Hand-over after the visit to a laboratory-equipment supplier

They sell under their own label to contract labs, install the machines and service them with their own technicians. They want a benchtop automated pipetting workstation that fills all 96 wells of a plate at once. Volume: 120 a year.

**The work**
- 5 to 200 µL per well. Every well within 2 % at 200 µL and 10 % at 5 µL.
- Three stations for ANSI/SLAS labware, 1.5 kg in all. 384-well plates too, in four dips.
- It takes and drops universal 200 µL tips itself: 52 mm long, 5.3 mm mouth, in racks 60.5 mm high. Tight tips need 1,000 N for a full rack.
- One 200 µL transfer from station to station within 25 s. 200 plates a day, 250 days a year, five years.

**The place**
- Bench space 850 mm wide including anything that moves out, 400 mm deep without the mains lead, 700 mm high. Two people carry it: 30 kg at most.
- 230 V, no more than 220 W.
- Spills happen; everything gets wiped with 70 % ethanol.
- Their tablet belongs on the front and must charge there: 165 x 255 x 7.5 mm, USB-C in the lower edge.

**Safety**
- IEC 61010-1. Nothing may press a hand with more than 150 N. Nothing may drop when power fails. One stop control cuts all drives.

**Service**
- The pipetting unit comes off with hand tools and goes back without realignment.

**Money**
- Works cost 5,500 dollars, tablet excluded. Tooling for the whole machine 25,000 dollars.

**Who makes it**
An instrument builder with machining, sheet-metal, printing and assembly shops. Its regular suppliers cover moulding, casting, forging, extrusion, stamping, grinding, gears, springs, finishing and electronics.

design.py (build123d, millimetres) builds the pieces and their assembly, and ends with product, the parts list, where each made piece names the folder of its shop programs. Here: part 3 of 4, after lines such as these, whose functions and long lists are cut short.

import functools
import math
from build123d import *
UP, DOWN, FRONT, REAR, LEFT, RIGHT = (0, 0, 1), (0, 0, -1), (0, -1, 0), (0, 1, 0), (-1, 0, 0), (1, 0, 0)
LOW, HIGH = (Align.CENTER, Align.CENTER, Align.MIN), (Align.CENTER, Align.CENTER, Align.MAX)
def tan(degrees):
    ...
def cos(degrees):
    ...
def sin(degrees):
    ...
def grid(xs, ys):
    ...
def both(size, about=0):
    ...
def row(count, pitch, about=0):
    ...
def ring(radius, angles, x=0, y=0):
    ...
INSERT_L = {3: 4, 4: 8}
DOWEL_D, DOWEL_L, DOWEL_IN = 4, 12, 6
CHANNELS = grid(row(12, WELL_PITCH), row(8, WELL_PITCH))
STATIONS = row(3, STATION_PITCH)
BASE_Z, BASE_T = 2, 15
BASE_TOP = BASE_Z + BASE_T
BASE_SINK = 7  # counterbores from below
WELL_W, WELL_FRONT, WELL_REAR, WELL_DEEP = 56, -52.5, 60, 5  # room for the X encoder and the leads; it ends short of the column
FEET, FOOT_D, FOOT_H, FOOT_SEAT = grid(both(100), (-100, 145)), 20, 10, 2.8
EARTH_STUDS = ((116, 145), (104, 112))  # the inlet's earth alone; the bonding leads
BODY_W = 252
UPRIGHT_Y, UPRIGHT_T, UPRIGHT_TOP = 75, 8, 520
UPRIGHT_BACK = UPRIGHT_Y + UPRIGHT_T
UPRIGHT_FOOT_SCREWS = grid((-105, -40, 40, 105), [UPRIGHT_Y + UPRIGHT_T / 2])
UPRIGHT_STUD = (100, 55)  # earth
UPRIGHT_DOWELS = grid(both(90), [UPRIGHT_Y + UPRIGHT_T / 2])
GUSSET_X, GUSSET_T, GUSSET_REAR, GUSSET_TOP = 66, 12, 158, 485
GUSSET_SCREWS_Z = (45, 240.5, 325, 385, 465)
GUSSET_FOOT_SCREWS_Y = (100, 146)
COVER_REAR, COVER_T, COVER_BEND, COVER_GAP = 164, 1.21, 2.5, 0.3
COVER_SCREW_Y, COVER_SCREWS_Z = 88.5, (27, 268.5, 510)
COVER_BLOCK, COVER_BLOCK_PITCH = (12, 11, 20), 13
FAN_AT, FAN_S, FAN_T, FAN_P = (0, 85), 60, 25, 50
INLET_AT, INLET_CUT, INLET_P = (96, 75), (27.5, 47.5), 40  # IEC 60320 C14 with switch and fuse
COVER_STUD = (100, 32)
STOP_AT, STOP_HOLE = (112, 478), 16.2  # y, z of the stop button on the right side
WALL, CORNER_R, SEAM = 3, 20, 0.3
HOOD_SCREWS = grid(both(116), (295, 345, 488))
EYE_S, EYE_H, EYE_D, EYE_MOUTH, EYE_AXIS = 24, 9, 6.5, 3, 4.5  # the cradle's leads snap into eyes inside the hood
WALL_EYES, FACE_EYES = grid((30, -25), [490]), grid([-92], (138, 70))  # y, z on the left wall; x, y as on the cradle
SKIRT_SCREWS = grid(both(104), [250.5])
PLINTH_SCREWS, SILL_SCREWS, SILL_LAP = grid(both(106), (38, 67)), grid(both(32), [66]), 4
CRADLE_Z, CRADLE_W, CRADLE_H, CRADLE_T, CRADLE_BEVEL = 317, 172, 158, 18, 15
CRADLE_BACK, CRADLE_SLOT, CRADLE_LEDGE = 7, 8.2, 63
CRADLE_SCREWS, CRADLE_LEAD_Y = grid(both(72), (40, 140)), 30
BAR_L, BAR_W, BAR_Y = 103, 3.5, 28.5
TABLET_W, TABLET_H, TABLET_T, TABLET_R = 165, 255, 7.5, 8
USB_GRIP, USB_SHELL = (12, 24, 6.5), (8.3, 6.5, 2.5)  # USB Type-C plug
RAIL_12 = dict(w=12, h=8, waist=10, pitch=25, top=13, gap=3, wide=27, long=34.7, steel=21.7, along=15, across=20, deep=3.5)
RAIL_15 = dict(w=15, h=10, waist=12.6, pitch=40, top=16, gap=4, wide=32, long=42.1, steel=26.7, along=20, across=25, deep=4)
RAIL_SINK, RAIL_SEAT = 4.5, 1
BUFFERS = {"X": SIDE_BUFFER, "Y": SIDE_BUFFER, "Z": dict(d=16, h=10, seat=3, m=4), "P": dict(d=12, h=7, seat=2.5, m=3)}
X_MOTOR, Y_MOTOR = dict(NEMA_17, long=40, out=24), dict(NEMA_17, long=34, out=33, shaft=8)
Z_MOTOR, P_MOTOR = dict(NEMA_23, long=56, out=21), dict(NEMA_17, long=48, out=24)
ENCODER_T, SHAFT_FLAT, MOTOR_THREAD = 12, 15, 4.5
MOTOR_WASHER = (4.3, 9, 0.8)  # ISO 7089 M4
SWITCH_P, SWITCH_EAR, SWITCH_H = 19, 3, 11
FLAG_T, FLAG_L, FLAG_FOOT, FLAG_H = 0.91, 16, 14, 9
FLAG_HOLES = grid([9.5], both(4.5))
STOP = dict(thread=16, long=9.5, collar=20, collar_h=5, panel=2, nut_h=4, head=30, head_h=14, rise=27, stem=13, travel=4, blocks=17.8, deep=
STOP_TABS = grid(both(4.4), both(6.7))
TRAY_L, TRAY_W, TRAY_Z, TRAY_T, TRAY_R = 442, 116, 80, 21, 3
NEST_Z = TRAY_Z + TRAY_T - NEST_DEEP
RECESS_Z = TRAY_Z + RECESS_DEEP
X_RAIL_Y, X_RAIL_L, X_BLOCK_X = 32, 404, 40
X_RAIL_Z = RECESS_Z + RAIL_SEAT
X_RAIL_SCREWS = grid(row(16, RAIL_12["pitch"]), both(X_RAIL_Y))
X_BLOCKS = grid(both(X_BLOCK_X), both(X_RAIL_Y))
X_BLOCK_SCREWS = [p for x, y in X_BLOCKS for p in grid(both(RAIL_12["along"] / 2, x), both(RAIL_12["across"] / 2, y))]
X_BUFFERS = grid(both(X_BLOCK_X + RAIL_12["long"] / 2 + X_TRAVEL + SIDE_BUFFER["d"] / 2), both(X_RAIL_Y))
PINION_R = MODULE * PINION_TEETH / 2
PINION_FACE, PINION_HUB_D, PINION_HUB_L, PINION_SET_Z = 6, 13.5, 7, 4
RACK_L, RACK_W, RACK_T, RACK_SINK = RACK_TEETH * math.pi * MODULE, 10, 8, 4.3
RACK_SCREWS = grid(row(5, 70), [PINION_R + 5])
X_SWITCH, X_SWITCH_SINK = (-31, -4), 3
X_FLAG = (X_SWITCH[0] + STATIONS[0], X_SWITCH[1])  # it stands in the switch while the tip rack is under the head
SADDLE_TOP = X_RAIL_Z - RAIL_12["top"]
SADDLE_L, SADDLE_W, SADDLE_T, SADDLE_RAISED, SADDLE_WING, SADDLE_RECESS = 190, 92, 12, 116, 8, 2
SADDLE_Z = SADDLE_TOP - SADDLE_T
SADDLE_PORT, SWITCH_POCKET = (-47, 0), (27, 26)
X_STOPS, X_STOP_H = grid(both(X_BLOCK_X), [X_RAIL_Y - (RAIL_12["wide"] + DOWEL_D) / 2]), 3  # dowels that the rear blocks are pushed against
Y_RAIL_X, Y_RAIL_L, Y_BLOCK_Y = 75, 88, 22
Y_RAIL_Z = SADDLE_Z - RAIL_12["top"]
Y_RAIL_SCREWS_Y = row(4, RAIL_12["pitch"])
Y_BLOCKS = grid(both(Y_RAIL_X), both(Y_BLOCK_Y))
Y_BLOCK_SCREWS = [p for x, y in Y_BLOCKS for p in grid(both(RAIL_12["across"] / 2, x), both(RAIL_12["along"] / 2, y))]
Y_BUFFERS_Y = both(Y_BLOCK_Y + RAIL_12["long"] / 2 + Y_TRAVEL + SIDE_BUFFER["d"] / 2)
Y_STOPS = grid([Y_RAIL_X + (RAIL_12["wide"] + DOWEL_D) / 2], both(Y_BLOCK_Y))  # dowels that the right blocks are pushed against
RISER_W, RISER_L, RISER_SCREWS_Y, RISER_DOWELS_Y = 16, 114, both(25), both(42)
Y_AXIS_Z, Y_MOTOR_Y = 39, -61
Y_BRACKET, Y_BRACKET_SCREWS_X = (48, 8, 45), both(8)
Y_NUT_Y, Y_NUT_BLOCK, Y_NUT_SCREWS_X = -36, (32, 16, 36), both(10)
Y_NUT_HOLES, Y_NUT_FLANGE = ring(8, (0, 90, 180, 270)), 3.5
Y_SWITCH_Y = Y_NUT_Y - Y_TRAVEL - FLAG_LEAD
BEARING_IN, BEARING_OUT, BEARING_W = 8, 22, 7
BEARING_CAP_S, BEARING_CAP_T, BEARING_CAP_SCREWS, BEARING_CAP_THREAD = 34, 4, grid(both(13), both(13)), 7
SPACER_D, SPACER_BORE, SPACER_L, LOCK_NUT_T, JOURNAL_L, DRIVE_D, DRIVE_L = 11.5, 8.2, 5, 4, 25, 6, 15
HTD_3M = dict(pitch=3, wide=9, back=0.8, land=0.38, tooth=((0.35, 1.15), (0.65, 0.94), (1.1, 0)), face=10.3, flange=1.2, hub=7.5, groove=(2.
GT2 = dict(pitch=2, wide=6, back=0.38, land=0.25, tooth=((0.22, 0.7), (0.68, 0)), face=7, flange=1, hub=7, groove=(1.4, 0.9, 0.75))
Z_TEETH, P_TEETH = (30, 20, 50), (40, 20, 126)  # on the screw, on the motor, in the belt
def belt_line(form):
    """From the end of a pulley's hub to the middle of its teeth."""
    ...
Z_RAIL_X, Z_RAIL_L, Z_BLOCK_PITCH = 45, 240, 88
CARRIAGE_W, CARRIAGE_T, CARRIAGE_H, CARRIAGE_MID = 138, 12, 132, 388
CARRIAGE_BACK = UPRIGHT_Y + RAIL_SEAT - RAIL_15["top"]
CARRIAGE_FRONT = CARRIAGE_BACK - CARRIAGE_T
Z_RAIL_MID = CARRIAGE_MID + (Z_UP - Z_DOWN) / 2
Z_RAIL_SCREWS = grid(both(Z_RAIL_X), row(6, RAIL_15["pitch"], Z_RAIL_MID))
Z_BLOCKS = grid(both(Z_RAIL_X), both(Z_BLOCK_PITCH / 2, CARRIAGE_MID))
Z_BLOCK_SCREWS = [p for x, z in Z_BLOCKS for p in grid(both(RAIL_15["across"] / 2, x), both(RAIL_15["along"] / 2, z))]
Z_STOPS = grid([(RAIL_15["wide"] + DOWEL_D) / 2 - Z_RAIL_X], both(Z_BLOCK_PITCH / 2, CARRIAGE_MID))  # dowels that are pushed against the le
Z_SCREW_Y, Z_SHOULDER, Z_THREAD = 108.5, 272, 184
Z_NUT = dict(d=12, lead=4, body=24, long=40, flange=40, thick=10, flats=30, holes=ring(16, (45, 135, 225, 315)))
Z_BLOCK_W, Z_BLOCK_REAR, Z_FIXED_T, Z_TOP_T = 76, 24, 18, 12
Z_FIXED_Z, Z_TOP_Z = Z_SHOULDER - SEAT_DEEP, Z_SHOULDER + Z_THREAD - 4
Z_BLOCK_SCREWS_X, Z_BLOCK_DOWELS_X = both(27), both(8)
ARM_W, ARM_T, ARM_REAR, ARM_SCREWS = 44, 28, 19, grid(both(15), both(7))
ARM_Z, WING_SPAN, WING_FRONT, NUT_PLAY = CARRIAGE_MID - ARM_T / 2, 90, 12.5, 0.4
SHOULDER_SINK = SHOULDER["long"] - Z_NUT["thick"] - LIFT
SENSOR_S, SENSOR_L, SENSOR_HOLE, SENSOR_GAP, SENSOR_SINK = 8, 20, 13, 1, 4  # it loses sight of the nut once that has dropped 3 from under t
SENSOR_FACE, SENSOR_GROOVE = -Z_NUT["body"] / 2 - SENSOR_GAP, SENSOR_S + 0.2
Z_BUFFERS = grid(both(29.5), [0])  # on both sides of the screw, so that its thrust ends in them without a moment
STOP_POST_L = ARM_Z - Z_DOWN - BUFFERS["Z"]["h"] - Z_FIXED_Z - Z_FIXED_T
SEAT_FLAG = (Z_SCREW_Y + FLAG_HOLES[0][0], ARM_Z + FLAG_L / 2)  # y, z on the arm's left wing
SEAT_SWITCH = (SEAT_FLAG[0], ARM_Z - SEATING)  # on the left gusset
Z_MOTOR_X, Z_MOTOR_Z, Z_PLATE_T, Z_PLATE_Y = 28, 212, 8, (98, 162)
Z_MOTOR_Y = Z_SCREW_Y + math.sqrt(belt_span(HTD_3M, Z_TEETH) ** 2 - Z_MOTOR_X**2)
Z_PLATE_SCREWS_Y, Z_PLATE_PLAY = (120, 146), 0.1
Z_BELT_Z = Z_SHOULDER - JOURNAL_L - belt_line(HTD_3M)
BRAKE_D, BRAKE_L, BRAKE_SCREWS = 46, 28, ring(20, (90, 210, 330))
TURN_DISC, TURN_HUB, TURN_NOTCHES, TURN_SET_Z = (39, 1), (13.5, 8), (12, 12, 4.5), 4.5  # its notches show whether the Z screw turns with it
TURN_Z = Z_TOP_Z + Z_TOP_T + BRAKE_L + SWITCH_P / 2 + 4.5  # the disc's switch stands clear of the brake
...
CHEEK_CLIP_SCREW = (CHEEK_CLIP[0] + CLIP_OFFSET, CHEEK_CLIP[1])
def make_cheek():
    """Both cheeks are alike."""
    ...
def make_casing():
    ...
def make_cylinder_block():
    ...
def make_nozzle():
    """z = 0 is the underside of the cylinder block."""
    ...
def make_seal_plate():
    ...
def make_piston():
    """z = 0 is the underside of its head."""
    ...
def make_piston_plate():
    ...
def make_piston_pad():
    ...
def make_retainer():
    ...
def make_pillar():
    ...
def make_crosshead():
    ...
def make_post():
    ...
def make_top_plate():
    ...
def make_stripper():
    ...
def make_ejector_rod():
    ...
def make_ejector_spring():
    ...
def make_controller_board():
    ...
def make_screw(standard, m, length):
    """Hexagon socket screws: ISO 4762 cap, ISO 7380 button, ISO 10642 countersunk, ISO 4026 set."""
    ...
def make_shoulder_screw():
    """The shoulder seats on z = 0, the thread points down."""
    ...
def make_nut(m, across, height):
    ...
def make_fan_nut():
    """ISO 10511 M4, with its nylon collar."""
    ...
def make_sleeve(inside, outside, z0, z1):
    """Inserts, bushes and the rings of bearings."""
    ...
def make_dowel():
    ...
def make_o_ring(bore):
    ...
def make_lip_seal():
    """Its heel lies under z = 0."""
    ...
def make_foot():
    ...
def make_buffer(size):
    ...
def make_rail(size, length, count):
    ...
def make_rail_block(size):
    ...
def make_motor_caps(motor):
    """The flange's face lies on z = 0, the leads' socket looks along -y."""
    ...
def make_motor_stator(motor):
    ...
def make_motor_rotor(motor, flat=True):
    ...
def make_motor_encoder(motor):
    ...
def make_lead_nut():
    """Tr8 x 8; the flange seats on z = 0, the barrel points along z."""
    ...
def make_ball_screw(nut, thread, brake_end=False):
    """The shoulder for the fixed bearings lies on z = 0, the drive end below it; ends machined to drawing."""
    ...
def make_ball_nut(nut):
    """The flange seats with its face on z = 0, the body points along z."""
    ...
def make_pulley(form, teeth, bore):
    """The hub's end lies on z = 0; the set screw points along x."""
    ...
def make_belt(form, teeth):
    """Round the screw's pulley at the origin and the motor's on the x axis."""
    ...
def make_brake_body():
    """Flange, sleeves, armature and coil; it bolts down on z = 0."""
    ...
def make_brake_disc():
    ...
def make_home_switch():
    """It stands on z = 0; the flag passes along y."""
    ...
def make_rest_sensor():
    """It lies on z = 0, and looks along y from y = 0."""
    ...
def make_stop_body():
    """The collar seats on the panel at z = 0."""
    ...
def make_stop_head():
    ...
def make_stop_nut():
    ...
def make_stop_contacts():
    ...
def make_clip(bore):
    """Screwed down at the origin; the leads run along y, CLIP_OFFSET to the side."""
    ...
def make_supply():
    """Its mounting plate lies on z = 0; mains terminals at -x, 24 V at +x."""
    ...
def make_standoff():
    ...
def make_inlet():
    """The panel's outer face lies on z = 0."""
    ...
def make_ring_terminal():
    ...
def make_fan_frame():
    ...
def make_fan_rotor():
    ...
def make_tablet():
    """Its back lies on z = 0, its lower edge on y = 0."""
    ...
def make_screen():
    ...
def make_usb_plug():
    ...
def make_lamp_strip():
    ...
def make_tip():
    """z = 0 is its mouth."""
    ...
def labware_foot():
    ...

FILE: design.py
def make_tip_rack():
    with BuildPart() as rack:
        labware_foot()
        length, width, height = RACK_STEPS[0]
        with BuildSketch():
            RectangleRounded(length + 1, width + 1, 3)
        extrude(amount=height, taper=1.5)
        for length, width, height in RACK_STEPS[1:]:
            with BuildSketch():
                RectangleRounded(length, width, 2)
            extrude(amount=height)
        with Locations(*at_z(CHANNELS, height)):
            Cylinder(RACK_COLLAR_D / 2, RACK_TOP - height, align=LOW)  # the collars of the tips that stand in it
        pocket(top_at(RACK_STEPS[0][2] - 1.5), [(0, 0)], RACK_STEPS[1][0] - 1, RACK_STEPS[1][1] - 1, 2, RACK_TOP)
        holes(at_z(CHANNELS, RACK_TOP), UP, (6.4, RACK_TOP))
    return rack.part


def make_reservoir():
    with BuildPart() as trough:
        labware_foot()
        with BuildSketch():
            RectangleRounded(TROUGH_L, TROUGH_W, 4)
            with Locations(*grid(TROUGH_RIBS, [0])):
                Rectangle(1, TROUGH_W + 3)
            with Locations(*grid([0], TROUGH_RIBS[1:-1])):
                Rectangle(TROUGH_L + 3, 1)
        extrude(amount=TROUGH_H)
        pocket(top_at(TROUGH_H), [(0, 0)], TROUGH_L - 2.4, TROUGH_W - 2.4, 2.8, TROUGH_H - 1.2)
    return trough.part


# ---------------------------------------------------------------- Places

FLIP = Rot(180, 0, 0)
TO_REAR = Rot(-90, 0, 0)
Y_NUT_FRONT, Y_NUT_BOTTOM = Y_NUT_Y - Y_NUT_BLOCK[1] / 2, SADDLE_Z - Y_NUT_BLOCK[2]
RACK_Z = RECESS_Z + RAIL_SEAT - RACK_T
PINION_Z = RACK_Z - PINION_HUB_L
CROSSHEAD_TOP, HEAD_TOP = CROSSHEAD_Z + CROSSHEAD_T, TOP_PLATE_Z + TOP_PLATE_T
COVER_INSIDE = COVER_REAR - COVER_T
CHEEK_OUT = CHEEK_X + CHEEK_T / 2


def seat(point, x, z):
    return Plane(origin=point, x_dir=x, z_dir=z).location


X_MOTOR_AT, Y_MOTOR_AT = Pos(0, 0, SADDLE_Z + SADDLE_RECESS), Pos(0, Y_MOTOR_Y, Y_AXIS_Z) * TO_REAR
Z_MOTOR_AT, P_MOTOR_AT = Pos(Z_MOTOR_X, Z_MOTOR_Y, Z_MOTOR_Z), Pos(P_MOTOR_X, 0, P_MOTOR_Z)

CASE_AT = {"X": X_MOTOR_AT * Rot(0, 0, 180), "Y": Y_MOTOR_AT * Rot(0, 0, -90), "Z": Z_MOTOR_AT * Rot(0, 0, -90), "P": P_MOTOR_AT}
MOTORS = {"X": X_MOTOR, "Y": Y_MOTOR, "Z": Z_MOTOR, "P": P_MOTOR}
SCREW_AT = {"Z": Pos(0, Z_SCREW_Y, Z_SHOULDER), "P": Pos(0, 0, P_SHOULDER) * FLIP}
PULLEY_AT = {
    "Z screw": (Pos(0, Z_SCREW_Y, Z_BELT_Z + belt_line(HTD_3M)) * FLIP, HTD_3M, DRIVE_D),
    "Z motor": (Pos(Z_MOTOR_X, Z_MOTOR_Y, Z_BELT_Z - belt_line(HTD_3M)), HTD_3M, Z_MOTOR["shaft"]),
    "P screw": (Pos(0, 0, P_BELT_Z + belt_line(GT2)) * FLIP, GT2, DRIVE_D),
    "P motor": (Pos(P_MOTOR_X, 0, P_BELT_Z - belt_line(GT2)), GT2, P_MOTOR["shaft"]),
}
SWITCH_AT = {
    "X": seat((*X_SWITCH, SADDLE_TOP - X_SWITCH_SINK), REAR, UP),
    "Y": seat((0, Y_SWITCH_Y, BASE_TOP - WELL_DEEP), RIGHT, UP),
    "Z": seat((0, UPRIGHT_Y, Z_SWITCH_Z), RIGHT, FRONT),
    "P": seat((0, CARRIAGE_FRONT, P_SWITCH_Z), RIGHT, FRONT),
    "Seat": seat((GUSSET_T / 2 - GUSSET_X, *SEAT_SWITCH), REAR, RIGHT),
    "Turn": seat((0, UPRIGHT_BACK, TURN_Z), UP, REAR),
}
FLAG_AT = {
    "X": seat((*X_FLAG, RECESS_Z), FRONT, DOWN),
    "Y": seat((0, Y_NUT_Y, Y_NUT_BOTTOM), RIGHT, DOWN),
    "Z": seat((0, CARRIAGE_BACK, Z_FLAG_Z), RIGHT, REAR),
    "P": seat((0, CROSSHEAD_WAIST[1] / 2, P_FLAG_Z), RIGHT, REAR),
    "Seat": seat((-WING_SPAN / 2, *SEAT_FLAG), FRONT, LEFT),
}
SENSOR_AT = Pos(0, Z_SCREW_Y + SENSOR_FACE, ARM_Z + ARM_T - SENSOR_SINK)
SHOULDER_AT = [facing((x, Z_SCREW_Y + y, ARM_Z + SHOULDER_SINK), DOWN) for x, y in Z_NUT["holes"]]
STOP_POST_AT = [Pos(x, Z_SCREW_Y + y, Z_FIXED_Z + Z_FIXED_T) for x, y in Z_BUFFERS]
STOP_PLACE = seat((BODY_W / 2, *STOP_AT), REAR, RIGHT)
BUFFER_AT = {
    "X": [facing(p, DOWN) for p in at_z(X_BUFFERS, X_RAIL_Z)],
    "Y": [facing(p, UP) for p in at_z(grid(both(Y_RAIL_X), Y_BUFFERS_Y), Y_RAIL_Z)],
    "Z": [post * Pos(0, 0, STOP_POST_L) for post in STOP_POST_AT] + [facing((x, Z_SCREW_Y + y, Z_TOP_Z), DOWN) for x, y in Z_BUFFERS],
    "P": [facing(p, DOWN) for p in at_z(P_BUFFERS, TOP_PLATE_Z)],
}
CLIP_AT = [seat((LOOP_CLIP_SCREW[0], UPRIGHT_Y, LOOP_CLIP[1]), LEFT, FRONT), seat((-CHEEK_OUT, *CHEEK_CLIP_SCREW), FRONT, LEFT)]
TOP_CLIP_AT = [Pos(p) for p in at_z(TOP_CLIP_SCREWS, HEAD_TOP)]
LOOM_AT = {name: [seat((x, y, z), side, out) for z in heights] for name, (_, x, out, y, side, heights) in LOOMS.items()}
INLET_PLACE = seat((INLET_AT[0], COVER_REAR, INLET_AT[1]), LEFT, REAR)
TABLET_AT = CRADLE_PLANE.location * Pos(0, CRADLE_LEDGE, CRADLE_BACK)
TERMINAL_AT = [Pos(*EARTH_STUDS[0], BASE_TOP) * Rot(0, 0, -90)]  # all earth points are masked in coating
TERMINAL_AT += [Pos(*EARTH_STUDS[1], BASE_TOP + TERMINAL_T * k) * Rot(0, 0, angle) for k, angle in enumerate((135, 180, 225))]
TERMINAL_AT += [seat(*at_y([UPRIGHT_STUD], UPRIGHT_BACK), LEFT, REAR), seat(*at_y([COVER_STUD], COVER_INSIDE), LEFT, FRONT)]
WASHER_AT = [TERMINAL_AT[k] * Pos(0, 0, TERMINAL_T) for k in (0, 3, 4, 5)]
INLET_SCREWS = grid(both(INLET_P / 2, INLET_AT[0]), [INLET_AT[1]])


def heads(points, way):
    return [facing(p, way) for p in points]


def on(place, spots, z):
    return [place * Pos(x, y, z) for x, y in spots]


def each_side(spots, x):
    return heads(at_x(spots, -x), LEFT) + heads(at_x(spots, x), RIGHT)


def from_below(spots):
    return heads(at_z(spots, BASE_Z + BASE_SINK), DOWN)


CAP_HEAD, BUTTON, FLUSH, SET = "ISO4762", "ISO7380", "ISO10642", "ISO4026"
SCREWS = {  # standard, thread, length, body, places
    "Foot screw": (CAP_HEAD, 4, 8, "frame", heads(at_z(FEET, FOOT_H - FOOT_SEAT), DOWN)),
    "Gusset screw": (FLUSH, 6, 20, "frame", heads(at_y(grid(both(GUSSET_X), GUSSET_SCREWS_Z), UPRIGHT_Y), FRONT)),
    "Gusset foot screw": (CAP_HEAD, 6, 20, "frame", from_below(grid(both(GUSSET_X), GUSSET_FOOT_SCREWS_Y))),
    "Upright screw": (CAP_HEAD, 4, 16, "frame", from_below(UPRIGHT_FOOT_SCREWS)),
    "Cover block screw": (CAP_HEAD, 3, 16, "frame", heads(at_y(COVER_BLOCK_SCREWS, UPRIGHT_BACK + COVER_BLOCK[1]), REAR)),
    "Riser screw": (CAP_HEAD, 5, 16, "frame", from_below(grid(both(Y_RAIL_X), RISER_SCREWS_Y))),
    "Y rail screw": (CAP_HEAD, 3, 8, "frame", heads(at_z(grid(both(Y_RAIL_X), Y_RAIL_SCREWS_Y), Y_RAIL_Z + RAIL_12["h"] - RAIL_SINK), UP)),
    "Y bracket screw": (CAP_HEAD, 4, 16, "frame", from_below(grid(Y_BRACKET_SCREWS_X, [Y_MOTOR_Y + Y_BRACKET[1] / 2]))),
    "Y motor screw, thread lock": (CAP_HEAD, 3, 8, "frame", on(Y_MOTOR_AT, square(Y_MOTOR["pitch"]), 4)),
    "Y nut screw, thread lock": (CAP_HEAD, 3, 20, "saddle", on(Pos(0, Y_NUT_FRONT, Y_AXIS_Z) * TO_REAR, Y_NUT_HOLES, Y_NUT_BLOCK[1])),
    "Nut block screw": (CAP_HEAD, 4, 16, "saddle", heads(at_z(grid(Y_NUT_SCREWS_X, [Y_NUT_Y]), SADDLE_TOP - 4.5), UP)),
    "Y block screw": (CAP_HEAD, 3, 8, "saddle", heads(at_z(Y_BLOCK_SCREWS, SADDLE_Z + 5), UP)),
    "X motor screw, thread lock": (CAP_HEAD, 3, 8, "saddle", on(X_MOTOR_AT, square(X_MOTOR["pitch"]), 4)),
    "X block screw": (CAP_HEAD, 3, 10, "saddle", heads(at_z(X_BLOCK_SCREWS, SADDLE_Z + 5), DOWN)),
    "Pinion set screw, thread lock": (SET, 3, 4, "X rotor", heads([(X_MOTOR["shaft"] / 2 + 3.5, 0, PINION_Z + PINION_SET_Z)], RIGHT)),
    "X rail screw": (CAP_HEAD, 3, 8, "tray", heads(at_z(X_RAIL_SCREWS, X_RAIL_Z - RAIL_12["h"] + RAIL_SINK), DOWN)),
    "Rack screw, thread lock": (CAP_HEAD, 3, 8, "tray", heads(at_z(RACK_SCREWS, RACK_Z + RACK_SINK), DOWN)),
    "Z rail screw": (CAP_HEAD, 3, 12, "frame", heads(at_y(Z_RAIL_SCREWS, UPRIGHT_Y + RAIL_SEAT - RAIL_15["h"] + RAIL_SINK), FRONT)),
    "Bearing block screw": (FLUSH, 5, 16, "frame", heads(at_y(grid(Z_BLOCK_SCREWS_X, Z_BLOCK_LEVELS), UPRIGHT_Y), FRONT)),
    "Z cap screw, thread lock": (BUTTON, 3, 10, "frame", on(SCREW_AT["Z"] * FLIP, BEARING_CAP_SCREWS, 2 * BEARING_W + BEARING_CAP_T)),
    "Brake screw": (CAP_HEAD, 3, 35, "frame", on(Pos(0, Z_SCREW_Y, Z_TOP_Z + Z_TOP_T), BRAKE_SCREWS, BRAKE_L)),
    "Turn disc set screw, thread lock": (SET, 3, 4, "Z screw", heads([(DRIVE_D / 2 + 3.5, Z_SCREW_Y, TURN_Z - TURN_DISC[1] / 2 + TURN_SET_Z)], RIGHT)),
    "Turn switch screw": (BUTTON, 3, 8, "frame", on(SWITCH_AT["Turn"], grid(both(SWITCH_P / 2), [0]), SWITCH_EAR)),
    "Z motor screw, thread lock": (CAP_HEAD, 4, 12, "frame", on(Z_MOTOR_AT * FLIP, square(Z_MOTOR["pitch"]), Z_MOTOR["front"] + MOTOR_WASHER[2])),
    "Motor plate screw": (CAP_HEAD, 4, 20, "frame", each_side(grid(Z_PLATE_SCREWS_Y, [Z_MOTOR_Z + Z_PLATE_T / 2]), GUSSET_X + GUSSET_T / 2)),
    "Rest sensor screw": (BUTTON, 3, 16, "head", on(SENSOR_AT, [(0, -SENSOR_HOLE)], SENSOR_S)),
    "Z block screw": (CAP_HEAD, 3, 12, "head", heads(at_y(Z_BLOCK_SCREWS, CARRIAGE_FRONT + 3.5), FRONT)),
    "Arm screw": (CAP_HEAD, 5, 16, "head", heads([(x, CARRIAGE_FRONT + 5.5, CARRIAGE_MID + z) for x, z in ARM_SCREWS], FRONT)),
    "Cheek screw": (CAP_HEAD, 5, 16, "head", each_side(CHEEK_SCREWS, CHEEK_OUT)),
    "Top plate screw": (CAP_HEAD, 4, 25, "head", heads(at_z(grid(both(CHEEK_X), CHEEK_SCREWS_Y), HEAD_TOP), UP)),
    "Upper post screw": (CAP_HEAD, 4, 16, "head", heads(at_z(POSTS, HEAD_TOP - 4.5), UP)),
    "Lower post screw": (CAP_HEAD, 4, 50, "head", heads(at_z(POSTS, HEAD_Z + 5), DOWN)),
    "Seal plate screw": (CAP_HEAD, 3, 10, "head", heads(at_z(SEAL_SCREWS, BLOCK_TOP + SEAL_PLATE_T), UP)),
    "Casing screw": (FLUSH, 3, 8, "head", heads([(x, CASING_W / 2, HEAD_Z + z) for x, z in CASING_SCREWS], REAR)),
    "P cap screw, thread lock": (BUTTON, 3, 10, "head", on(SCREW_AT["P"] * FLIP, BEARING_CAP_SCREWS, 2 * BEARING_W + BEARING_CAP_T)),
    "P motor screw, thread lock": (CAP_HEAD, 3, 8, "head", on(P_MOTOR_AT, square(P_MOTOR["pitch"]), MOTOR_SHELF_T)),
    "Stripper screw, thread lock": (FLUSH, 3, 10, "stripper", heads(at_z(RODS, HEAD_Z - STRIPPER_T), DOWN)),
    "Retainer screw": (CAP_HEAD, 3, 16, "pistons", heads(at_z(RETAINER_SCREWS, RETAINER_Z + RETAINER_T), UP)),
    "Pillar screw": (CAP_HEAD, 4, 70, "pistons", heads(at_z(PILLARS, CROSSHEAD_TOP - PILLAR_SINK), UP)),
    "P nut screw, thread lock": (CAP_HEAD, 4, 12, "pistons", heads(at_z(P_NUT["holes"], CROSSHEAD_TOP - CROSSHEAD_SINK + P_NUT["thick"]), UP)),
    "Upright clip screw": (BUTTON, 3, 8, "frame", on(CLIP_AT[0], [(0, 0)], 2)),
    "Cheek clip screw": (BUTTON, 3, 8, "head", on(CLIP_AT[1], [(0, 0)], 2)),
    "Top clip screw": (BUTTON, 3, 8, "head", [place * Pos(0, 0, 2) for place in TOP_CLIP_AT]),
    "Gusset clip screw": (BUTTON, 3, 8, "frame", [place * Pos(0, 0, 2) for places in LOOM_AT.values() for place in places]),
    "Board screw": (BUTTON, 3, 6, "frame", heads(at_x(BOARD_SCREWS, BOARD_X - BOARD_T), LEFT)),
    "Supply screw": (BUTTON, 3, 6, "frame", heads(at_x(SUPPLY_SCREWS, SUPPLY_X + 2), RIGHT)),
    "Earth screw": (CAP_HEAD, 4, 8, "frame", [place * Pos(0, 0, WASHER_T) for place in WASHER_AT[:3]]),
    "Cover earth screw": (BUTTON, 4, 8, "frame", heads(at_y([COVER_STUD], COVER_REAR), REAR)),
    "Inlet screw": (BUTTON, 3, 8, "frame", heads(at_y(INLET_SCREWS, COVER_REAR + 3), REAR)),
    "Fan screw": (BUTTON, 4, 35, "frame", heads(at_y(square(FAN_P, *FAN_AT), COVER_REAR), REAR)),
    "Plinth screw": (CAP_HEAD, 4, 16, "frame", heads(at_y(PLINTH_SCREWS, UPRIGHT_BACK), REAR)),
    "Sill screw": (CAP_HEAD, 4, 16, "frame", heads(at_y(SILL_SCREWS, UPRIGHT_BACK), REAR)),
    "Skirt screw": (CAP_HEAD, 4, 16, "frame", heads(at_y(SKIRT_SCREWS, UPRIGHT_BACK), REAR)),
    "Hood screw": (CAP_HEAD, 4, 16, "frame", heads(at_y(HOOD_SCREWS, UPRIGHT_BACK), REAR)),
    "Cradle screw": (BUTTON, 3, 8, "frame", on(CRADLE_PLANE.location * FLIP, [(x, -y) for x, y in CRADLE_SCREWS], WALL)),
    "Cover screw": (BUTTON, 3, 6, "frame", each_side(grid([COVER_SCREW_Y], COVER_SCREWS_Z[:2]), BODY_W / 2)),
    "Top cap screw": (BUTTON, 3, 10, "frame", each_side([(COVER_SCREW_Y, COVER_SCREWS_Z[2])], BODY_W / 2)),
}
LINKS = {"X": ("saddle", "tray"), "Y": ("frame", "saddle"), "Z": ("frame", "head"), "P": ("head", "pistons"), "Seat": ("frame", "head")}  # what carries each switch, and what its flag
for axis, (fixed, moving) in LINKS.items():
    SCREWS[f"{axis} switch screw"] = (BUTTON, 3, 8, fixed, on(SWITCH_AT[axis], grid(both(SWITCH_P / 2), [0]), SWITCH_EAR))
    SCREWS[f"{axis} flag screw"] = (BUTTON, 3, 6, moving, on(FLAG_AT[axis], FLAG_HOLES, FLAG_T))
for name, axis, length, body, which in (("X buffer", "X", 12, "tray", slice(4)), ("Y buffer", "Y", 12, "frame", slice(4)), ("P buffer", "P", 8, "head", slice(2)),
                                        ("Stop post", "Z", 40, "frame", slice(2)), ("Z buffer", "Z", 12, "frame", slice(2, 4))):
    SCREWS[f"{name} screw"] = (CAP_HEAD, BUFFERS[axis]["m"], length, body, [p * Pos(0, 0, BUFFERS[axis]["seat"]) for p in BUFFER_AT[axis][which]])
for name, (place, form, bore) in PULLEY_AT.items():
    SCREWS[f"{name} set screw, thread lock"] = (SET, 3, 5, name.replace("motor", "rotor"), [place * facing((bore / 2 + 4.5, 0, form["hub"] / 2), RIGHT)])

INSERTS = {  # thread, places
    "Skirt": (4, heads(at_y(SKIRT_SCREWS, UPRIGHT_Y), REAR)),
    "Hood": (4, heads(at_y(HOOD_SCREWS, UPRIGHT_Y), REAR)),
    "Plinth": (4, heads(at_y(PLINTH_SCREWS, UPRIGHT_Y), REAR)),
    "Plinth sill": (4, heads(at_y(SILL_SCREWS, UPRIGHT_Y), REAR)),
    "Cradle": (3, on(CRADLE_PLANE.location * FLIP, [(x, -y) for x, y in CRADLE_SCREWS], 0)),
}
DOWELS = {  # the copy that they are pressed into: its body, and where they come out of it
    "Upright-1": ("frame", heads(at_z(UPRIGHT_DOWELS, BASE_TOP), DOWN) + heads(at_y(grid(Z_BLOCK_DOWELS_X, Z_BLOCK_LEVELS), UPRIGHT_BACK), REAR)),
    **{f"Riser-{k}": ("frame", heads(at_z(grid([x], RISER_DOWELS_Y), BASE_TOP), DOWN)) for k, x in enumerate(both(Y_RAIL_X), 1)},
    "Saddle-1": ("saddle", heads(at_z(X_STOPS, SADDLE_TOP + X_STOP_H + DOWEL_IN - DOWEL_L), UP) + heads(at_z(Y_STOPS, SADDLE_Z), DOWN)),
    "Carriage-1": ("head", heads(at_y(Z_STOPS, CARRIAGE_BACK), REAR) + each_side(CHEEK_DOWELS, CARRIAGE_W / 2)),
    **{f"Cheek-{k}": ("head", heads([(x, CHEEK_DOWEL_Y, TOP_PLATE_Z)], UP)) for k, x in enumerate(both(CHEEK_X), 1)},
    "Cylinder block-1": ("head", heads(at_z(SEAL_DOWELS, BLOCK_TOP), UP)),
    "Piston plate-1": ("pistons", heads(at_z(RETAINER_DOWELS, RETAINER_Z), UP)),
}
PINS = [(owner, body, place) for owner, (body, places) in DOWELS.items() for place in places]


def copies(piece, places):
    return [place * piece for place in places]


def screws(name):
    return copies(make_screw(*SCREWS[name][:3]), SCREWS[name][4])


def inserts(cover):
    m, places = INSERTS[cover]
    return copies(make_sleeve(m, m + 1, -INSERT_L[m], 0), places)


def array(piece, spots, z):
    return copies(piece, on(Location(), spots, z))


# ---------------------------------------------------------------- Harness

WIRE, TWIN_WIRE = 2.2, 1.3  # single cores
SIGNAL_LEAD, ENCODER_LEAD, MOTOR_LEAD, POWER_LEAD, USB_LEAD = 3, 2.8, 4.5, 5, 3.5  # sheathed, with two to six cores


def lead(d, finish, *legs):
    """A cable through corners, each rounded to a little over three diameters, or to the radius that follows its x, y, z. A leg is a body and the corners that it carries."""
    corners = [(body, Vector(p[:3]), p[3] if len(p) > 3 else 3.1 * d) for body, *points in legs for p in points]
    ways = [(b[1] - a[1]).normalized() for a, b in zip(corners, corners[1:])]
    through = [[corners[0][0], corners[0][1], ways[0]]]
    for (body, corner, radius), before, after in zip(corners[1:], ways, ways[1:]):
        reach = radius * tan(before.get_angle(after) / 2)
        if (corner - before * reach - through[-1][1]).dot(before) > 1:
            through.append([body, corner - before * reach, before])
        if reach > 0.5:
            through.append([body, corner + after * reach, after])
    if (corners[-1][1] - through[-1][1]).length < 1:
        through.pop()
    through.append([corners[-1][0], corners[-1][1], ways[-1]])
    return {"d": d, "finish": finish, "through": [[body, [round(v, 2) for v in p], [round(v, 3) for v in way]] for body, p, way in through]}


def twin(*corners):
    """A red and a black wire, side by side on the frame."""
    return [lead(TWIN_WIRE, finish, ("frame", *[tuple(v + side * TWIN_WIRE / 3 for v in p) for p in corners])) for side, finish in ((1, "red plastic"), (-1, "black plastic"))]


def quad(*corners):
    """Four wires in a square, a pair for each contact of the stop button; they part before its tabs."""
    shifts = [Vector(a, b, a * b) * TWIN_WIRE / 2 for a, b in grid(both(1), both(1))]
    return [lead(TWIN_WIRE, "yellow plastic", ("frame", *[tuple(Vector(p) + shift) for p in corners], *into(STOP_PLACE, (*tab, -STOP["deep"] - STOP["tab"]), DOWN, 7)))
            for shift, tab in zip(shifts, STOP_TABS)]


def plug(name, lane):
    """Out of a plug on the board, as far as the lane in which its cable runs."""
    along, across = PLUGS[name]
    return [(x, BOARD_Y + across, BOARD_Z + along) for x in (BOARD_X - BOARD_T - PLUG_H, lane)]


def into(place, point, way, reach):
    """The last straight of a cable, which ends at a point of a part."""
    return [tuple((place * Pos(Vector(point) + Vector(way) * s)).position) for s in (reach, 0)]


def motor_socket(axis, reach):
    return into(CASE_AT[axis], (0, -MOTORS[axis]["side"] / 2 - 4, 4.5 - MOTORS[axis]["long"]), FRONT, reach)


def encoder_socket(axis, reach):
    return into(CASE_AT[axis], (0, -23, -MOTORS[axis]["long"] - ENCODER_T / 2), FRONT, reach)


def switch_end(axis, x, side, reach):
    return into(SWITCH_AT[axis], (x, 3.2 * side, 4), (0, side, 0), reach)


def rolling_loop(radius, angle):
    """From the clip on the upright, round a hanging half circle and up through the clip on the cheek; off the clips' middles by the radius."""
    fixed, moving = [(place * Pos(CLIP_OFFSET, 0, CLIP_D / 2 + 1)).position for place in CLIP_AT]
    ahead = Vector(moving.X - fixed.X, moving.Y - fixed.Y).normalized()
    out, side = ahead * radius * cos(angle), ahead.cross(Vector(UP)) * radius * sin(angle)
    (x0, y0, _), (x1, y1, _) = fixed - out + side, moving + out + side
    bend = math.dist((x0, y0), (x1, y1)) / 2
    return [(x0, y0, fixed.Z + 16), (x0, y0, fixed.Z - 5), (x0, y0, LOOP_Z - bend, bend)], [(x1, y1, LOOP_Z - bend, bend), (x1, y1, moving.Z - 5)]


def over_top_plate(loop, side, height):
    """On from the cheek's clip, over the top plate's edge and through its two clips."""
    x, z = TOP_CLIP_SCREWS[0][0] + CLIP_OFFSET + side * (TOP_CLIP_D - SIGNAL_LEAD) / 2, HEAD_TOP + TOP_CLIP_D / 2 + 1
    x0, y0, z0 = loop[-1]
    return [*loop, (x0, y0, z0 + 12), (x0 - 6, y0, height), (x, TOP_CLIP_SCREWS[0][1] - 16 - 2 * side, z), (x, TOP_CLIP_SCREWS[1][1] + 13 - 2 * side, z)]


def clipped(loom, radius, angle, *heights):
    """Corners on the upright line through a loom's clips, off their middle by the radius."""
    bore = LOOMS[loom][0]
    x, y, _ = (LOOM_AT[loom][0] * Pos(CLIP_OFFSET, 0, bore / 2 + 1)).position
    return [(*ring(radius, [angle], x, y)[0], z) for z in heights]


def through_eyes(shift):
    """Along the hood's left wall and down its face, clear of all that moves with the head."""
    x, z, out = WALL + EYE_AXIS - BODY_W / 2, WALL_EYES[0][1] + shift, -WALL - EYE_AXIS
    top, turn = on_face([(FACE_EYES[0][0] + shift, y) for y in (FACE_EYES[0][1] + 24, FACE_EYES[1][1] - 42 + shift)], out)
    return [(x, WALL_EYES[0][0] + 18, z), (x, WALL_EYES[1][0] - 19, z), top, turn]

def harness():
    grey, black, white = "grey plastic", "black rubber", "white plastic"
    mains = [(SUPPLY_X + 8, y, SUPPLY_Z - SUPPLY_L / 2 + 8) for y in row(3, 9.5, SUPPLY_Y)]
    tabs = [(x, COVER_REAR - 28, INLET_AT[1] + 10) for x in row(3, 8, INLET_AT[0])]
    barrel = lambda k, reach: into(TERMINAL_AT[k], (16, 0, 2), RIGHT, reach)
    motor, encoder, home, rest = rolling_loop(1.75, 90), rolling_loop(2.6, 340), rolling_loop(2.5, 270), rolling_loop(2.5, 200)
    behind, port = CARRIAGE_BACK + 6, HEAD_TOP + 6
    return [
        # The leads of the rear cover hang in loops, so that it stands off by 180 before any is taut; the earth is the longest.
        lead(WIRE, "brown plastic", ("frame", tabs[0], (tabs[0][0], 122, tabs[0][2]), (88, 122, 36), (88, 102, 36), (88, 102, 150), *clipped("Mains", 1.3, 0, 178, 212), (*mains[1][:2], 238), mains[1])),
        lead(WIRE, "blue plastic", ("frame", tabs[1], (tabs[1][0], 120, tabs[1][2]), (93, 120, 36), (93, 100, 36), (84, 98, 150), *clipped("Mains", 1.3, 240, 178, 214), (*mains[0][:2], 240), mains[0])),
        lead(WIRE, "green plastic", ("frame", tabs[2], (tabs[2][0], 120, tabs[2][2]), (106, 120, 185), (118, 104, 185), (116, 116, 50), *barrel(0, 13))),
        lead(WIRE, "green plastic", ("frame", mains[2], (*mains[2][:2], 238), *clipped("Mains", 1.3, 120, 210, 178), (77, 120, 50), (78, 138, 36), *barrel(1, 18))),
        lead(WIRE, "green plastic", ("frame", *barrel(2, 9)[::-1], (79, 108, 46), (81, 130, 160), (79, 152, 160), (76, 152, 66), (76, 160.5, 48), *barrel(5, 8))),
        lead(WIRE, "green plastic", ("frame", *barrel(3, 8)[::-1], (77, 88, 36), *barrel(4, 8))),
        lead(POWER_LEAD, black, ("frame", (SUPPLY_X + 8, 132.5, SUPPLY_Z + SUPPLY_L / 2 - 8), (SUPPLY_X + 8, 137, 503), *clipped("Supply", 1.5, 180, 503, 268), (-106, 134, 268), *plug("24 V", -106)[::-1])),
        *quad(*plug("stop", -99), (-99, 143, 300), (-99, 134, 282), (-50, 131, 282), *clipped("Supply", 2.5, 30, 304, 495), (77, 139, 495), (77, STOP_AT[0], 495)),
        lead(SIGNAL_LEAD, grey, ("frame", *plug("seat", -98.5), (-98.5, 112.5, 340), (-98.5, 112.5, 288), *switch_end("Seat", -4, -1, SEAT_SWITCH[1] - 3.2 - 288))),
        *twin(*plug("brake", -100), (-100, 119, 280), (-55, 119, 280), *clipped("Supply", 2.6, 305, 315, 454), (-50, Z_SCREW_Y, 482), (-BRAKE_D / 2, Z_SCREW_Y, 482)),
        *twin(*plug("fan", -97), (-97, 106, 280), *clipped("Signal", 0, 0, 225, 110), (-46, 136, 110), (-46, 136, 28), (-46, 150, 28), (-46, 150, 85), (-FAN_S / 2, 150, 85)),
        lead(MOTOR_LEAD, black, ("frame", *plug("Z motor", -118), (-118, 151, 290), *clipped("Motor", 2.65, 0, 215, 160.5), *motor_socket("Z", 30))),
        lead(ENCODER_LEAD, grey, ("frame", *plug("Z encoder", -111), (-111, 101, 300), *clipped("Signal", 2.4, 45, 225, 175), (-60, 124, 150), *encoder_socket("Z", 30))),
        lead(SIGNAL_LEAD, grey, ("frame", *plug("Z home", -99), (-99, 106, 447), (-99, 106, 478), (-99, 64, 478), (-70, 66, 511), *switch_end("Z", -4, 1, 511 - Z_SWITCH_Z - 3.2))),
        lead(SIGNAL_LEAD, grey, ("frame", *plug("turn", -99), (-99, 93, 526), *switch_end("Turn", 4, -1, 12))),
        lead(MOTOR_LEAD, black, ("frame", *plug("X motor", -112), (-112, 151, 290), *clipped("Motor", 2.65, 120, 215, 100), (-62, 131, 96), (-14, 124, 96), (-8, 116, 34), (-8, 92, 34)), ("saddle", (8, 58, 38), *motor_socket("X", 12))),
        lead(ENCODER_LEAD, grey, ("frame", *plug("X encoder", -103), (-103, 101, 300), *clipped("Signal", 2.4, 135, 225, 84), (-2, 110, 84), (2, 108, 22), (2, 72, 22)), ("saddle", (-10, 52, 21), *encoder_socket("X", 12))),
        lead(SIGNAL_LEAD, grey, ("frame", *plug("X home", -107), (-107, 101, 300), *clipped("Signal", 2.4, 315, 225, 92), (-14, 102, 92), (-14, 100, 29), (-14, 60, 29), (-49, 40, 28)), ("saddle", (*SADDLE_PORT, 32), *switch_end("X", 4, 1, X_SWITCH[0] - SADDLE_PORT[0] - 3.2))),
        lead(MOTOR_LEAD, black, ("frame", *plug("Y motor", -106), (-106, 151, 290), *clipped("Motor", 2.65, 240, 215, 74), (-24, 126, 74), (-18, 112, 40), (-18, 62, 40), (-58, 38, 39), *motor_socket("Y", 33))),
        lead(SIGNAL_LEAD, grey, ("frame", *plug("Y home", -99), (-99, 101, 300), *clipped("Signal", 2.4, 225, 225, 70), (-34, 110, 70), (-20, 98, 24), (-20, 64, 22), (-25, 30, 15), (-25, -35.3, 15), *switch_end("Y", -4, 1, 9.5))),
        lead(MOTOR_LEAD, black, ("frame", *plug("P motor", -109), (-109, 80, 443), (-105, 62, 441), (-103, 64, 422), *motor[0]),
             ("head", *motor[1], (*motor[1][-1][:2], 412), (-110, -57, 412), (-110, -57, motor_socket("P", 0)[0][2]), *motor_socket("P", 7))),
        lead(ENCODER_LEAD, grey, ("frame", *plug("P encoder", -100), (-100, 72, 440), *encoder[0]),
             ("head", *encoder[1], (*encoder[1][-1][:2], 406), (P_MOTOR_X, -55, 406), *encoder_socket("P", 32))),
        lead(SIGNAL_LEAD, grey, ("frame", *plug("P home", -103), (-97, 66, 449), *home[0]), ("head", *over_top_plate(home[1], 1, 441), *switch_end("P", -4, 1, HEAD_TOP + 3 - P_SWITCH_Z))),
        lead(SIGNAL_LEAD, grey, ("frame", *plug("rest", -104), (-104, 120, 446), (-100.5, 62, 446), *rest[0]),
             ("head", *over_top_plate(rest[1], -1, 437), (CARRIAGE_PORT[0], 41, port), (CARRIAGE_PORT[0], behind, port), *into(SENSOR_AT, (0, -SENSOR_L, SENSOR_S / 2), FRONT, 9.5))),
        lead(USB_LEAD, white, ("frame", *plug("USB", -102), (-102, 68, 468), *through_eyes(1.2), *on_face([(0, 27)], -16), *on_face([(0, 27), (0, CRADLE_LEDGE - USB_GRIP[1])], CRADLE_BACK + TABLET_T / 2))),
        *twin(*plug("light", -108), (-108, 64, 468), *through_eyes(-1.8), *on_face([(-6, BAR_Y - 3)], -10), *on_face([(-6, BAR_Y)], CRADLE_T - WALL - 2)),
    ]


if __name__ == "__main__":
    block_12, block_15 = make_rail_block(RAIL_12), make_rail_block(RAIL_15)
    inner_ring, outer_ring = make_sleeve(BEARING_IN, 12.5, 0, BEARING_W), make_sleeve(12.7, BEARING_OUT, 0, BEARING_W)
    pairs = [place * Pos(0, 0, -k * BEARING_W) for place in SCREW_AT.values() for k in (1, 2)]
    far_bearing = SCREW_AT["Z"] * Pos(0, 0, Z_THREAD)
    brake_at = Pos(0, Z_SCREW_Y, Z_TOP_Z + Z_TOP_T)
    fan_at = facing((FAN_AT[0], COVER_INSIDE, FAN_AT[1]), FRONT)
    assembly = Compound(children=[
        Pos(0, 0, BASE_Z) * make_base(),  # Base-1
        *array(make_foot(), FEET, FOOT_H),  # Foot
        Pos(0, UPRIGHT_Y, 0) * make_upright(),  # Upright-1
        *array(make_gusset(), grid(both(GUSSET_X), [0]), 0),  # Gusset
        *copies(make_dowel(), [place * Pos(0, 0, -DOWEL_IN) for *_, place in PINS]),  # Dowel
        *copies(make_cover_block(), [Pos(p) for p in at_y(COVER_BLOCKS, UPRIGHT_BACK)]),  # Cover block
        Location() * make_rear_cover(),  # Rear cover-1
        HOOD_PLANE.location * make_hood(),  # Hood-1
        CAP_PLANE.location * make_cap(),  # Top cap-1
        Location() * make_skirt(),  # Skirt-1
        Location() * make_plinth(),  # Plinth-1
        Location() * make_plinth_sill(),  # Plinth sill-1
        CRADLE_PLANE.location * make_cradle(),  # Cradle-1
        CRADLE_PLANE.location * Pos(0, BAR_Y, CRADLE_T - WALL) * make_light_bar(),  # Light bar-1
        CRADLE_PLANE.location * Pos(0, BAR_Y, CRADLE_T - WALL) * make_lamp_strip(),  # Lamp strip-1
        TABLET_AT * Pos(0, 0, TABLET_T / 2) * make_usb_plug(),  # USB plug-1
        TABLET_AT * make_tablet(),  # Tablet-1
        TABLET_AT * make_screen(),  # Tablet screen-1
        *array(make_riser(), grid(both(Y_RAIL_X), [0]), BASE_TOP),  # Riser
        *copies(make_rail(RAIL_12, Y_RAIL_L, 4), [seat((x, 0, Y_RAIL_Z), REAR, UP) for x in both(Y_RAIL_X)]),  # Y rail
        *copies(block_12, [seat(p, REAR, UP) for p in at_z(Y_BLOCKS, Y_RAIL_Z)]),  # Y block
        Pos(0, Y_MOTOR_Y, BASE_TOP) * make_y_bracket(),  # Y motor bracket-1
        CASE_AT["Y"] * make_motor_caps(Y_MOTOR),  # Y motor-1
        CASE_AT["Y"] * make_motor_stator(Y_MOTOR),  # Y stator-1
        Y_MOTOR_AT * make_motor_rotor(Y_MOTOR, flat=False),  # Y rotor-1
        Pos(0, Y_NUT_FRONT, Y_AXIS_Z) * TO_REAR * make_lead_nut(),  # Y nut-1
        Pos(0, Y_NUT_Y, Y_NUT_BOTTOM) * make_y_nut_block(),  # Y nut block-1
        Pos(0, 0, SADDLE_Z) * make_saddle(),  # Saddle-1
        CASE_AT["X"] * make_motor_caps(X_MOTOR),  # X motor-1
        CASE_AT["X"] * make_motor_stator(X_MOTOR),  # X stator-1
        CASE_AT["X"] * make_motor_encoder(X_MOTOR),  # X encoder-1
        X_MOTOR_AT * make_motor_rotor(X_MOTOR),  # X rotor-1
        Pos(0, 0, PINION_Z) * make_pinion(),  # Pinion-1
        Pos(0, 0, TRAY_Z) * make_tray(),  # Tray-1
        Pos(0, PINION_R, RACK_Z) * make_rack(),  # Rack-1
        *copies(make_rail(RAIL_12, X_RAIL_L, 16), [Pos(0, y, X_RAIL_Z) * FLIP for y in both(X_RAIL_Y)]),  # X rail
        *copies(block_12, [Pos(p) * FLIP for p in at_z(X_BLOCKS, X_RAIL_Z)]),  # X block
        Pos(STATIONS[0], 0, NEST_Z) * make_tip_rack(),  # Tip rack-1
        Pos(STATIONS[1], 0, NEST_Z) * make_reservoir(),  # Reservoir-1
        Pos(STATIONS[2], 0, NEST_Z) * make_tube_block(),  # Tube block-1
        *copies(make_rail(RAIL_15, Z_RAIL_L, 6), [seat((x, UPRIGHT_Y + RAIL_SEAT, Z_RAIL_MID), UP, FRONT) for x in both(Z_RAIL_X)]),  # Z rail
        *copies(block_15, [seat(p, UP, FRONT) for p in at_y(Z_BLOCKS, UPRIGHT_Y + RAIL_SEAT)]),  # Z block
        Pos(0, Z_SCREW_Y, Z_FIXED_Z) * make_fixed_block(),  # Fixed bearing block-1
        Pos(0, Z_SCREW_Y, Z_TOP_Z) * make_brake_block(),  # Brake block-1
        SCREW_AT["Z"] * make_ball_screw(Z_NUT, Z_THREAD, brake_end=True),  # Z ball screw-1
        Pos(0, Z_SCREW_Y, ARM_Z) * make_ball_nut(Z_NUT),  # Z ball nut-1
        Pos(0, Z_SCREW_Y, ARM_Z) * make_nut_arm(),  # Nut arm-1
        *copies(make_shoulder_screw(), SHOULDER_AT),  # Shoulder screw, thread lock
        SENSOR_AT * make_rest_sensor(),  # Rest sensor-1
        *copies(make_stop_post(), STOP_POST_AT),  # Stop post
        *copies(inner_ring, pairs),  # Angular bearing inner ring
        *copies(outer_ring, pairs),  # Angular bearing outer ring
        far_bearing * inner_ring,  # Top bearing inner ring-1
        far_bearing * outer_ring,  # Top bearing outer ring-1
        *copies(make_bearing_cap(), [p * Pos(0, 0, -2 * BEARING_W - BEARING_CAP_T) for p in SCREW_AT.values()]),  # Bearing cap
        *copies(make_bearing_spacer(), [p * Pos(0, 0, -2 * BEARING_W - SPACER_L) for p in SCREW_AT.values()]),  # Bearing spacer
        *copies(make_nut(8, 13, LOCK_NUT_T), [p * Pos(0, 0, -2 * BEARING_W - SPACER_L - LOCK_NUT_T) for p in SCREW_AT.values()]),  # Lock nut, thread lock
        brake_at * make_brake_body(),  # Brake-1
        brake_at * make_brake_disc(),  # Brake disc-1
        Pos(0, Z_SCREW_Y, TURN_Z - TURN_DISC[1] / 2) * make_turn_disc(),  # Turn disc-1
        Pos(0, 0, Z_MOTOR_Z) * make_z_motor_plate(),  # Z motor plate-1
        CASE_AT["Z"] * make_motor_caps(Z_MOTOR),  # Z motor-1
        CASE_AT["Z"] * make_motor_stator(Z_MOTOR),  # Z stator-1
        CASE_AT["Z"] * make_motor_encoder(Z_MOTOR),  # Z encoder-1
        Z_MOTOR_AT * make_motor_rotor(Z_MOTOR),  # Z rotor-1
        *copies(make_sleeve(*MOTOR_WASHER[:2], 0, MOTOR_WASHER[2]), on(Z_MOTOR_AT * FLIP, square(Z_MOTOR["pitch"]), Z_MOTOR["front"])),  # Z motor washer
        PULLEY_AT["Z screw"][0] * make_pulley(HTD_3M, Z_TEETH[0], DRIVE_D),  # Z screw pulley-1
        PULLEY_AT["Z motor"][0] * make_pulley(HTD_3M, Z_TEETH[1], Z_MOTOR["shaft"]),  # Z motor pulley-1
        seat((0, Z_SCREW_Y, Z_BELT_Z), (Z_MOTOR_X, Z_MOTOR_Y - Z_SCREW_Y, 0), UP) * make_belt(HTD_3M, Z_TEETH),  # Z belt-1
        Pos(0, CARRIAGE_FRONT, 0) * make_carriage(),  # Carriage-1
        *array(make_cheek(), grid(both(CHEEK_X), [0]), 0),  # Cheek
        Pos(0, 0, TOP_PLATE_Z) * make_top_plate(),  # Top plate-1
        *array(make_post(), POSTS, BLOCK_TOP - POST_IN),  # Guide post
        Pos(0, 0, HEAD_Z) * make_cylinder_block(),  # Cylinder block-1
        Pos(0, 0, HEAD_Z) * make_casing(),  # Head casing-1
        Pos(0, 0, BLOCK_TOP) * make_seal_plate(),  # Seal plate-1
        *array(make_nozzle(), CHANNELS, HEAD_Z),  # Nozzle
        *array(make_o_ring(NOZZLE_STUD[0]), CHANNELS, HEAD_Z + NOZZLE_FLANGE[1] + ROOT_GLAND[1] / 2),  # Nozzle seal
        *array(make_lip_seal(), CHANNELS, BLOCK_TOP),  # Piston seal
        *array(make_o_ring(TIP_SEAL_BORE), CHANNELS, TIP_SEAL_Z),  # Tip seal
        *array(make_tip(), CHANNELS, TIP_Z),  # Tip
        Pos(0, 0, HEAD_Z - STRIPPER_T) * make_stripper(),  # Stripper-1
        *array(make_ejector_rod(), RODS, HEAD_Z),  # Ejector rod
        *array(make_ejector_spring(), RODS, HEAD_Z + ROD_L - SPRING_L),  # Ejector spring
        Pos(0, 0, PISTON_PLATE_Z) * make_piston_plate(),  # Piston plate-1
        *array(make_piston(), CHANNELS, RETAINER_Z - PAD_POCKET),  # Piston
        Pos(0, 0, RETAINER_Z - PAD_T) * make_piston_pad(),  # Piston pad-1
        Pos(0, 0, RETAINER_Z) * make_retainer(),  # Piston retainer-1
        *array(make_pillar(), PILLARS, RETAINER_Z + RETAINER_T - PILLAR_IN),  # Pillar
        Pos(0, 0, CROSSHEAD_Z) * make_crosshead(),  # Crosshead-1
        *array(make_sleeve(POST_D + 0.02, BUSH_D, -BUSH_L, 0), POSTS, CROSSHEAD_TOP),  # Ball bush
        SCREW_AT["P"] * make_ball_screw(P_NUT, P_THREAD),  # P ball screw-1
        Pos(0, 0, CROSSHEAD_TOP - CROSSHEAD_SINK) * FLIP * make_ball_nut(P_NUT),  # P ball nut-1
        CASE_AT["P"] * make_motor_caps(P_MOTOR),  # P motor-1
        CASE_AT["P"] * make_motor_stator(P_MOTOR),  # P stator-1
        CASE_AT["P"] * make_motor_encoder(P_MOTOR),  # P encoder-1
        P_MOTOR_AT * make_motor_rotor(P_MOTOR),  # P rotor-1
        PULLEY_AT["P screw"][0] * make_pulley(GT2, P_TEETH[0], DRIVE_D),  # P screw pulley-1
        PULLEY_AT["P motor"][0] * make_pulley(GT2, P_TEETH[1], P_MOTOR["shaft"]),  # P motor pulley-1
        seat((0, 0, P_BELT_Z), LEFT, UP) * make_belt(GT2, P_TEETH),  # P belt-1
        *copies(make_home_switch(), SWITCH_AT.values()),  # Home switch
        *copies(make_flag(), FLAG_AT.values()),  # Flag
        *copies(make_buffer(BUFFERS["X"]), BUFFER_AT["X"]),  # X buffer
        *copies(make_buffer(BUFFERS["Y"]), BUFFER_AT["Y"]),  # Y buffer
        *copies(make_buffer(BUFFERS["Z"]), BUFFER_AT["Z"]),  # Z buffer
        *copies(make_buffer(BUFFERS["P"]), BUFFER_AT["P"]),  # P buffer
        *copies(make_clip(CLIP_D), CLIP_AT),  # Cable clip
        *copies(make_clip(TOP_CLIP_D), TOP_CLIP_AT),  # Top clip
        *copies(make_clip(LOOMS["Signal"][0]), LOOM_AT["Signal"]),  # Signal clip
        *copies(make_clip(LOOMS["Motor"][0]), LOOM_AT["Motor"]),  # Motor clip
        *copies(make_clip(LOOMS["Supply"][0]), LOOM_AT["Supply"]),  # Supply clip
        *copies(make_clip(LOOMS["Mains"][0]), LOOM_AT["Mains"]),  # Mains clip
        seat((BOARD_X, BOARD_Y, BOARD_Z), UP, LEFT) * make_controller_board(),  # Controller board-1
        seat((SUPPLY_X, SUPPLY_Y, SUPPLY_Z), UP, RIGHT) * make_supply(),  # Power supply-1
        *copies(make_standoff(), heads(at_x(BOARD_SCREWS, BOARD_X + STANDOFF_L), LEFT) + heads(at_x(SUPPLY_SCREWS, SUPPLY_X - STANDOFF_L), RIGHT)),  # Standoff
        INLET_PLACE * make_inlet(),  # Mains inlet-1
        *copies(make_nut(3, 5.5, 2.4), heads(at_y(INLET_SCREWS, COVER_INSIDE), FRONT)),  # Inlet nut
        *copies(make_ring_terminal(), TERMINAL_AT),  # Earth terminal
        *copies(make_sleeve(4.1, 7.6, 0, WASHER_T), WASHER_AT),  # Earth washer
        WASHER_AT[3] * Pos(0, 0, WASHER_T) * make_nut(4, 7, 3.2),  # Earth nut-1
        STOP_PLACE * make_stop_body(),  # Stop button-1
        STOP_PLACE * make_stop_head(),  # Stop button head-1
        STOP_PLACE * Pos(0, 0, STOP["panel"] - COVER_T) * make_stop_nut(),  # Stop button nut-1
        STOP_PLACE * make_stop_contacts(),  # Stop button contacts-1
        fan_at * make_fan_frame(),  # Fan-1
        fan_at * make_fan_rotor(),  # Fan rotor-1
        *copies(make_fan_nut(), on(fan_at, square(FAN_P), FAN_T)),  # Fan nut
        *inserts("Skirt"),  # Skirt insert
        *inserts("Hood"),  # Hood insert
        *inserts("Plinth"),  # Plinth insert
        *inserts("Plinth sill"),  # Plinth sill insert
        *inserts("Cradle"),  # Cradle insert
        *screws("Foot screw"),  # Foot screw
        *screws("Gusset screw"),  # Gusset screw
        *screws("Gusset foot screw"),  # Gusset foot screw
        *screws("Upright screw"),  # Upright screw
        *screws("Cover block screw"),  # Cover block screw
        *screws("Riser screw"),  # Riser screw
        *screws("Y rail screw"),  # Y rail screw
        *screws("Y bracket screw"),  # Y bracket screw
        *screws("Y motor screw, thread lock"),  # Y motor screw, thread lock
        *screws("Y nut screw, thread lock"),  # Y nut screw, thread lock
        *screws("Nut block screw"),  # Nut block screw
        *screws("Y block screw"),  # Y block screw
        *screws("X motor screw, thread lock"),  # X motor screw, thread lock
        *screws("X block screw"),  # X block screw
        *screws("Pinion set screw, thread lock"),  # Pinion set screw, thread lock
        *screws("X rail screw"),  # X rail screw
        *screws("Rack screw, thread lock"),  # Rack screw, thread lock
        *screws("Z rail screw"),  # Z rail screw
        *screws("Bearing block screw"),  # Bearing block screw
        *screws("Z cap screw, thread lock"),  # Z cap screw, thread lock
        *screws("Brake screw"),  # Brake screw
        *screws("Turn disc set screw, thread lock"),  # Turn disc set screw, thread lock
        *screws("Turn switch screw"),  # Turn switch screw
        *screws("Z motor screw, thread lock"),  # Z motor screw, thread lock
        *screws("Motor plate screw"),  # Motor plate screw
        *screws("Rest sensor screw"),  # Rest sensor screw
        *screws("Z block screw"),  # Z block screw
        *screws("Arm screw"),  # Arm screw
        *screws("Cheek screw"),  # Cheek screw
        *screws("Top plate screw"),  # Top plate screw
        *screws("Upper post screw"),  # Upper post screw
        *screws("Lower post screw"),  # Lower post screw
        *screws("Seal plate screw"),  # Seal plate screw
        *screws("Casing screw"),  # Casing screw
        *screws("P cap screw, thread lock"),  # P cap screw, thread lock
        *screws("P motor screw, thread lock"),  # P motor screw, thread lock
        *screws("Stripper screw, thread lock"),  # Stripper screw, thread lock
        *screws("Retainer screw"),  # Retainer screw
        *screws("Pillar screw"),  # Pillar screw
        *screws("P nut screw, thread lock"),  # P nut screw, thread lock
        *screws("Upright clip screw"),  # Upright clip screw
        *screws("Cheek clip screw"),  # Cheek clip screw
        *screws("Top clip screw"),  # Top clip screw
        *screws("Gusset clip screw"),  # Gusset clip screw
        *screws("Board screw"),  # Board screw
        *screws("Supply screw"),  # Supply screw
        *screws("Earth screw"),  # Earth screw
        *screws("Cover earth screw"),  # Cover earth screw
        *screws("Inlet screw"),  # Inlet screw
        *screws("Fan screw"),  # Fan screw
        *screws("Plinth screw"),  # Plinth screw
        *screws("Sill screw"),  # Sill screw
        *screws("Skirt screw"),  # Skirt screw
        *screws("Hood screw"),  # Hood screw
        *screws("Cradle screw"),  # Cradle screw
        *screws("Cover screw"),  # Cover screw
        *screws("Top cap screw"),  # Top cap screw
        *screws("X switch screw"),  # X switch screw
        *screws("X flag screw"),  # X flag screw
        *screws("X buffer screw"),  # X buffer screw
        *screws("Y switch screw"),  # Y switch screw
        *screws("Y flag screw"),  # Y flag screw
        *screws("Y buffer screw"),  # Y buffer screw
        *screws("Z switch screw"),  # Z switch screw
        *screws("Z flag screw"),  # Z flag screw
        *screws("Z buffer screw"),  # Z buffer screw
        *screws("Stop post screw"),  # Stop post screw
        *screws("Seat switch screw"),  # Seat switch screw

        *screws("Seat flag screw"),  # Seat flag screw
        *screws("P switch screw"),  # P switch screw
        *screws("P flag screw"),  # P flag screw
        *screws("P buffer screw"),  # P buffer screw
        *screws("Z screw set screw, thread lock"),  # Z screw set screw, thread lock
        *screws("Z motor set screw, thread lock"),  # Z motor set screw, thread lock
        *screws("P screw set screw, thread lock"),  # P screw set screw, thread lock
        *screws("P motor set screw, thread lock"),  # P motor set screw, thread lock
    ])

    def each(name, count):
        return [f"{name}-{k + 1}" for k in range(count)]

    def pick(name, *numbers):
        return [f"{name}-{k}" for k in numbers]

    def one(*names):
        return [f"{name}-1" for name in names]

    def put(names, way=None, travel=40):
        return {"put": names} | ({"from": list(way), "travel": travel} if way else {})

    def along_axes(name, places, travel, first=0):
        """Steps that bring each copy in along its own axis."""
        ways = {}
        for copy, place in zip(each(name, first + len(places))[first:], places):
            ways.setdefault(tuple(round(v, 4) + 0 for v in Plane(place).z_dir), []).append(copy)
        return [put(names, way, travel) for way, names in ways.items()]

    def dowels(owner):
        return along_axes("Dowel", DOWELS[owner][1], 15, [pin[0] for pin in PINS].index(owner))

    def fasten(*names):
        return [step for name in names for step in along_axes(name, SCREWS[name][4], SCREWS[name][2] + 12)]
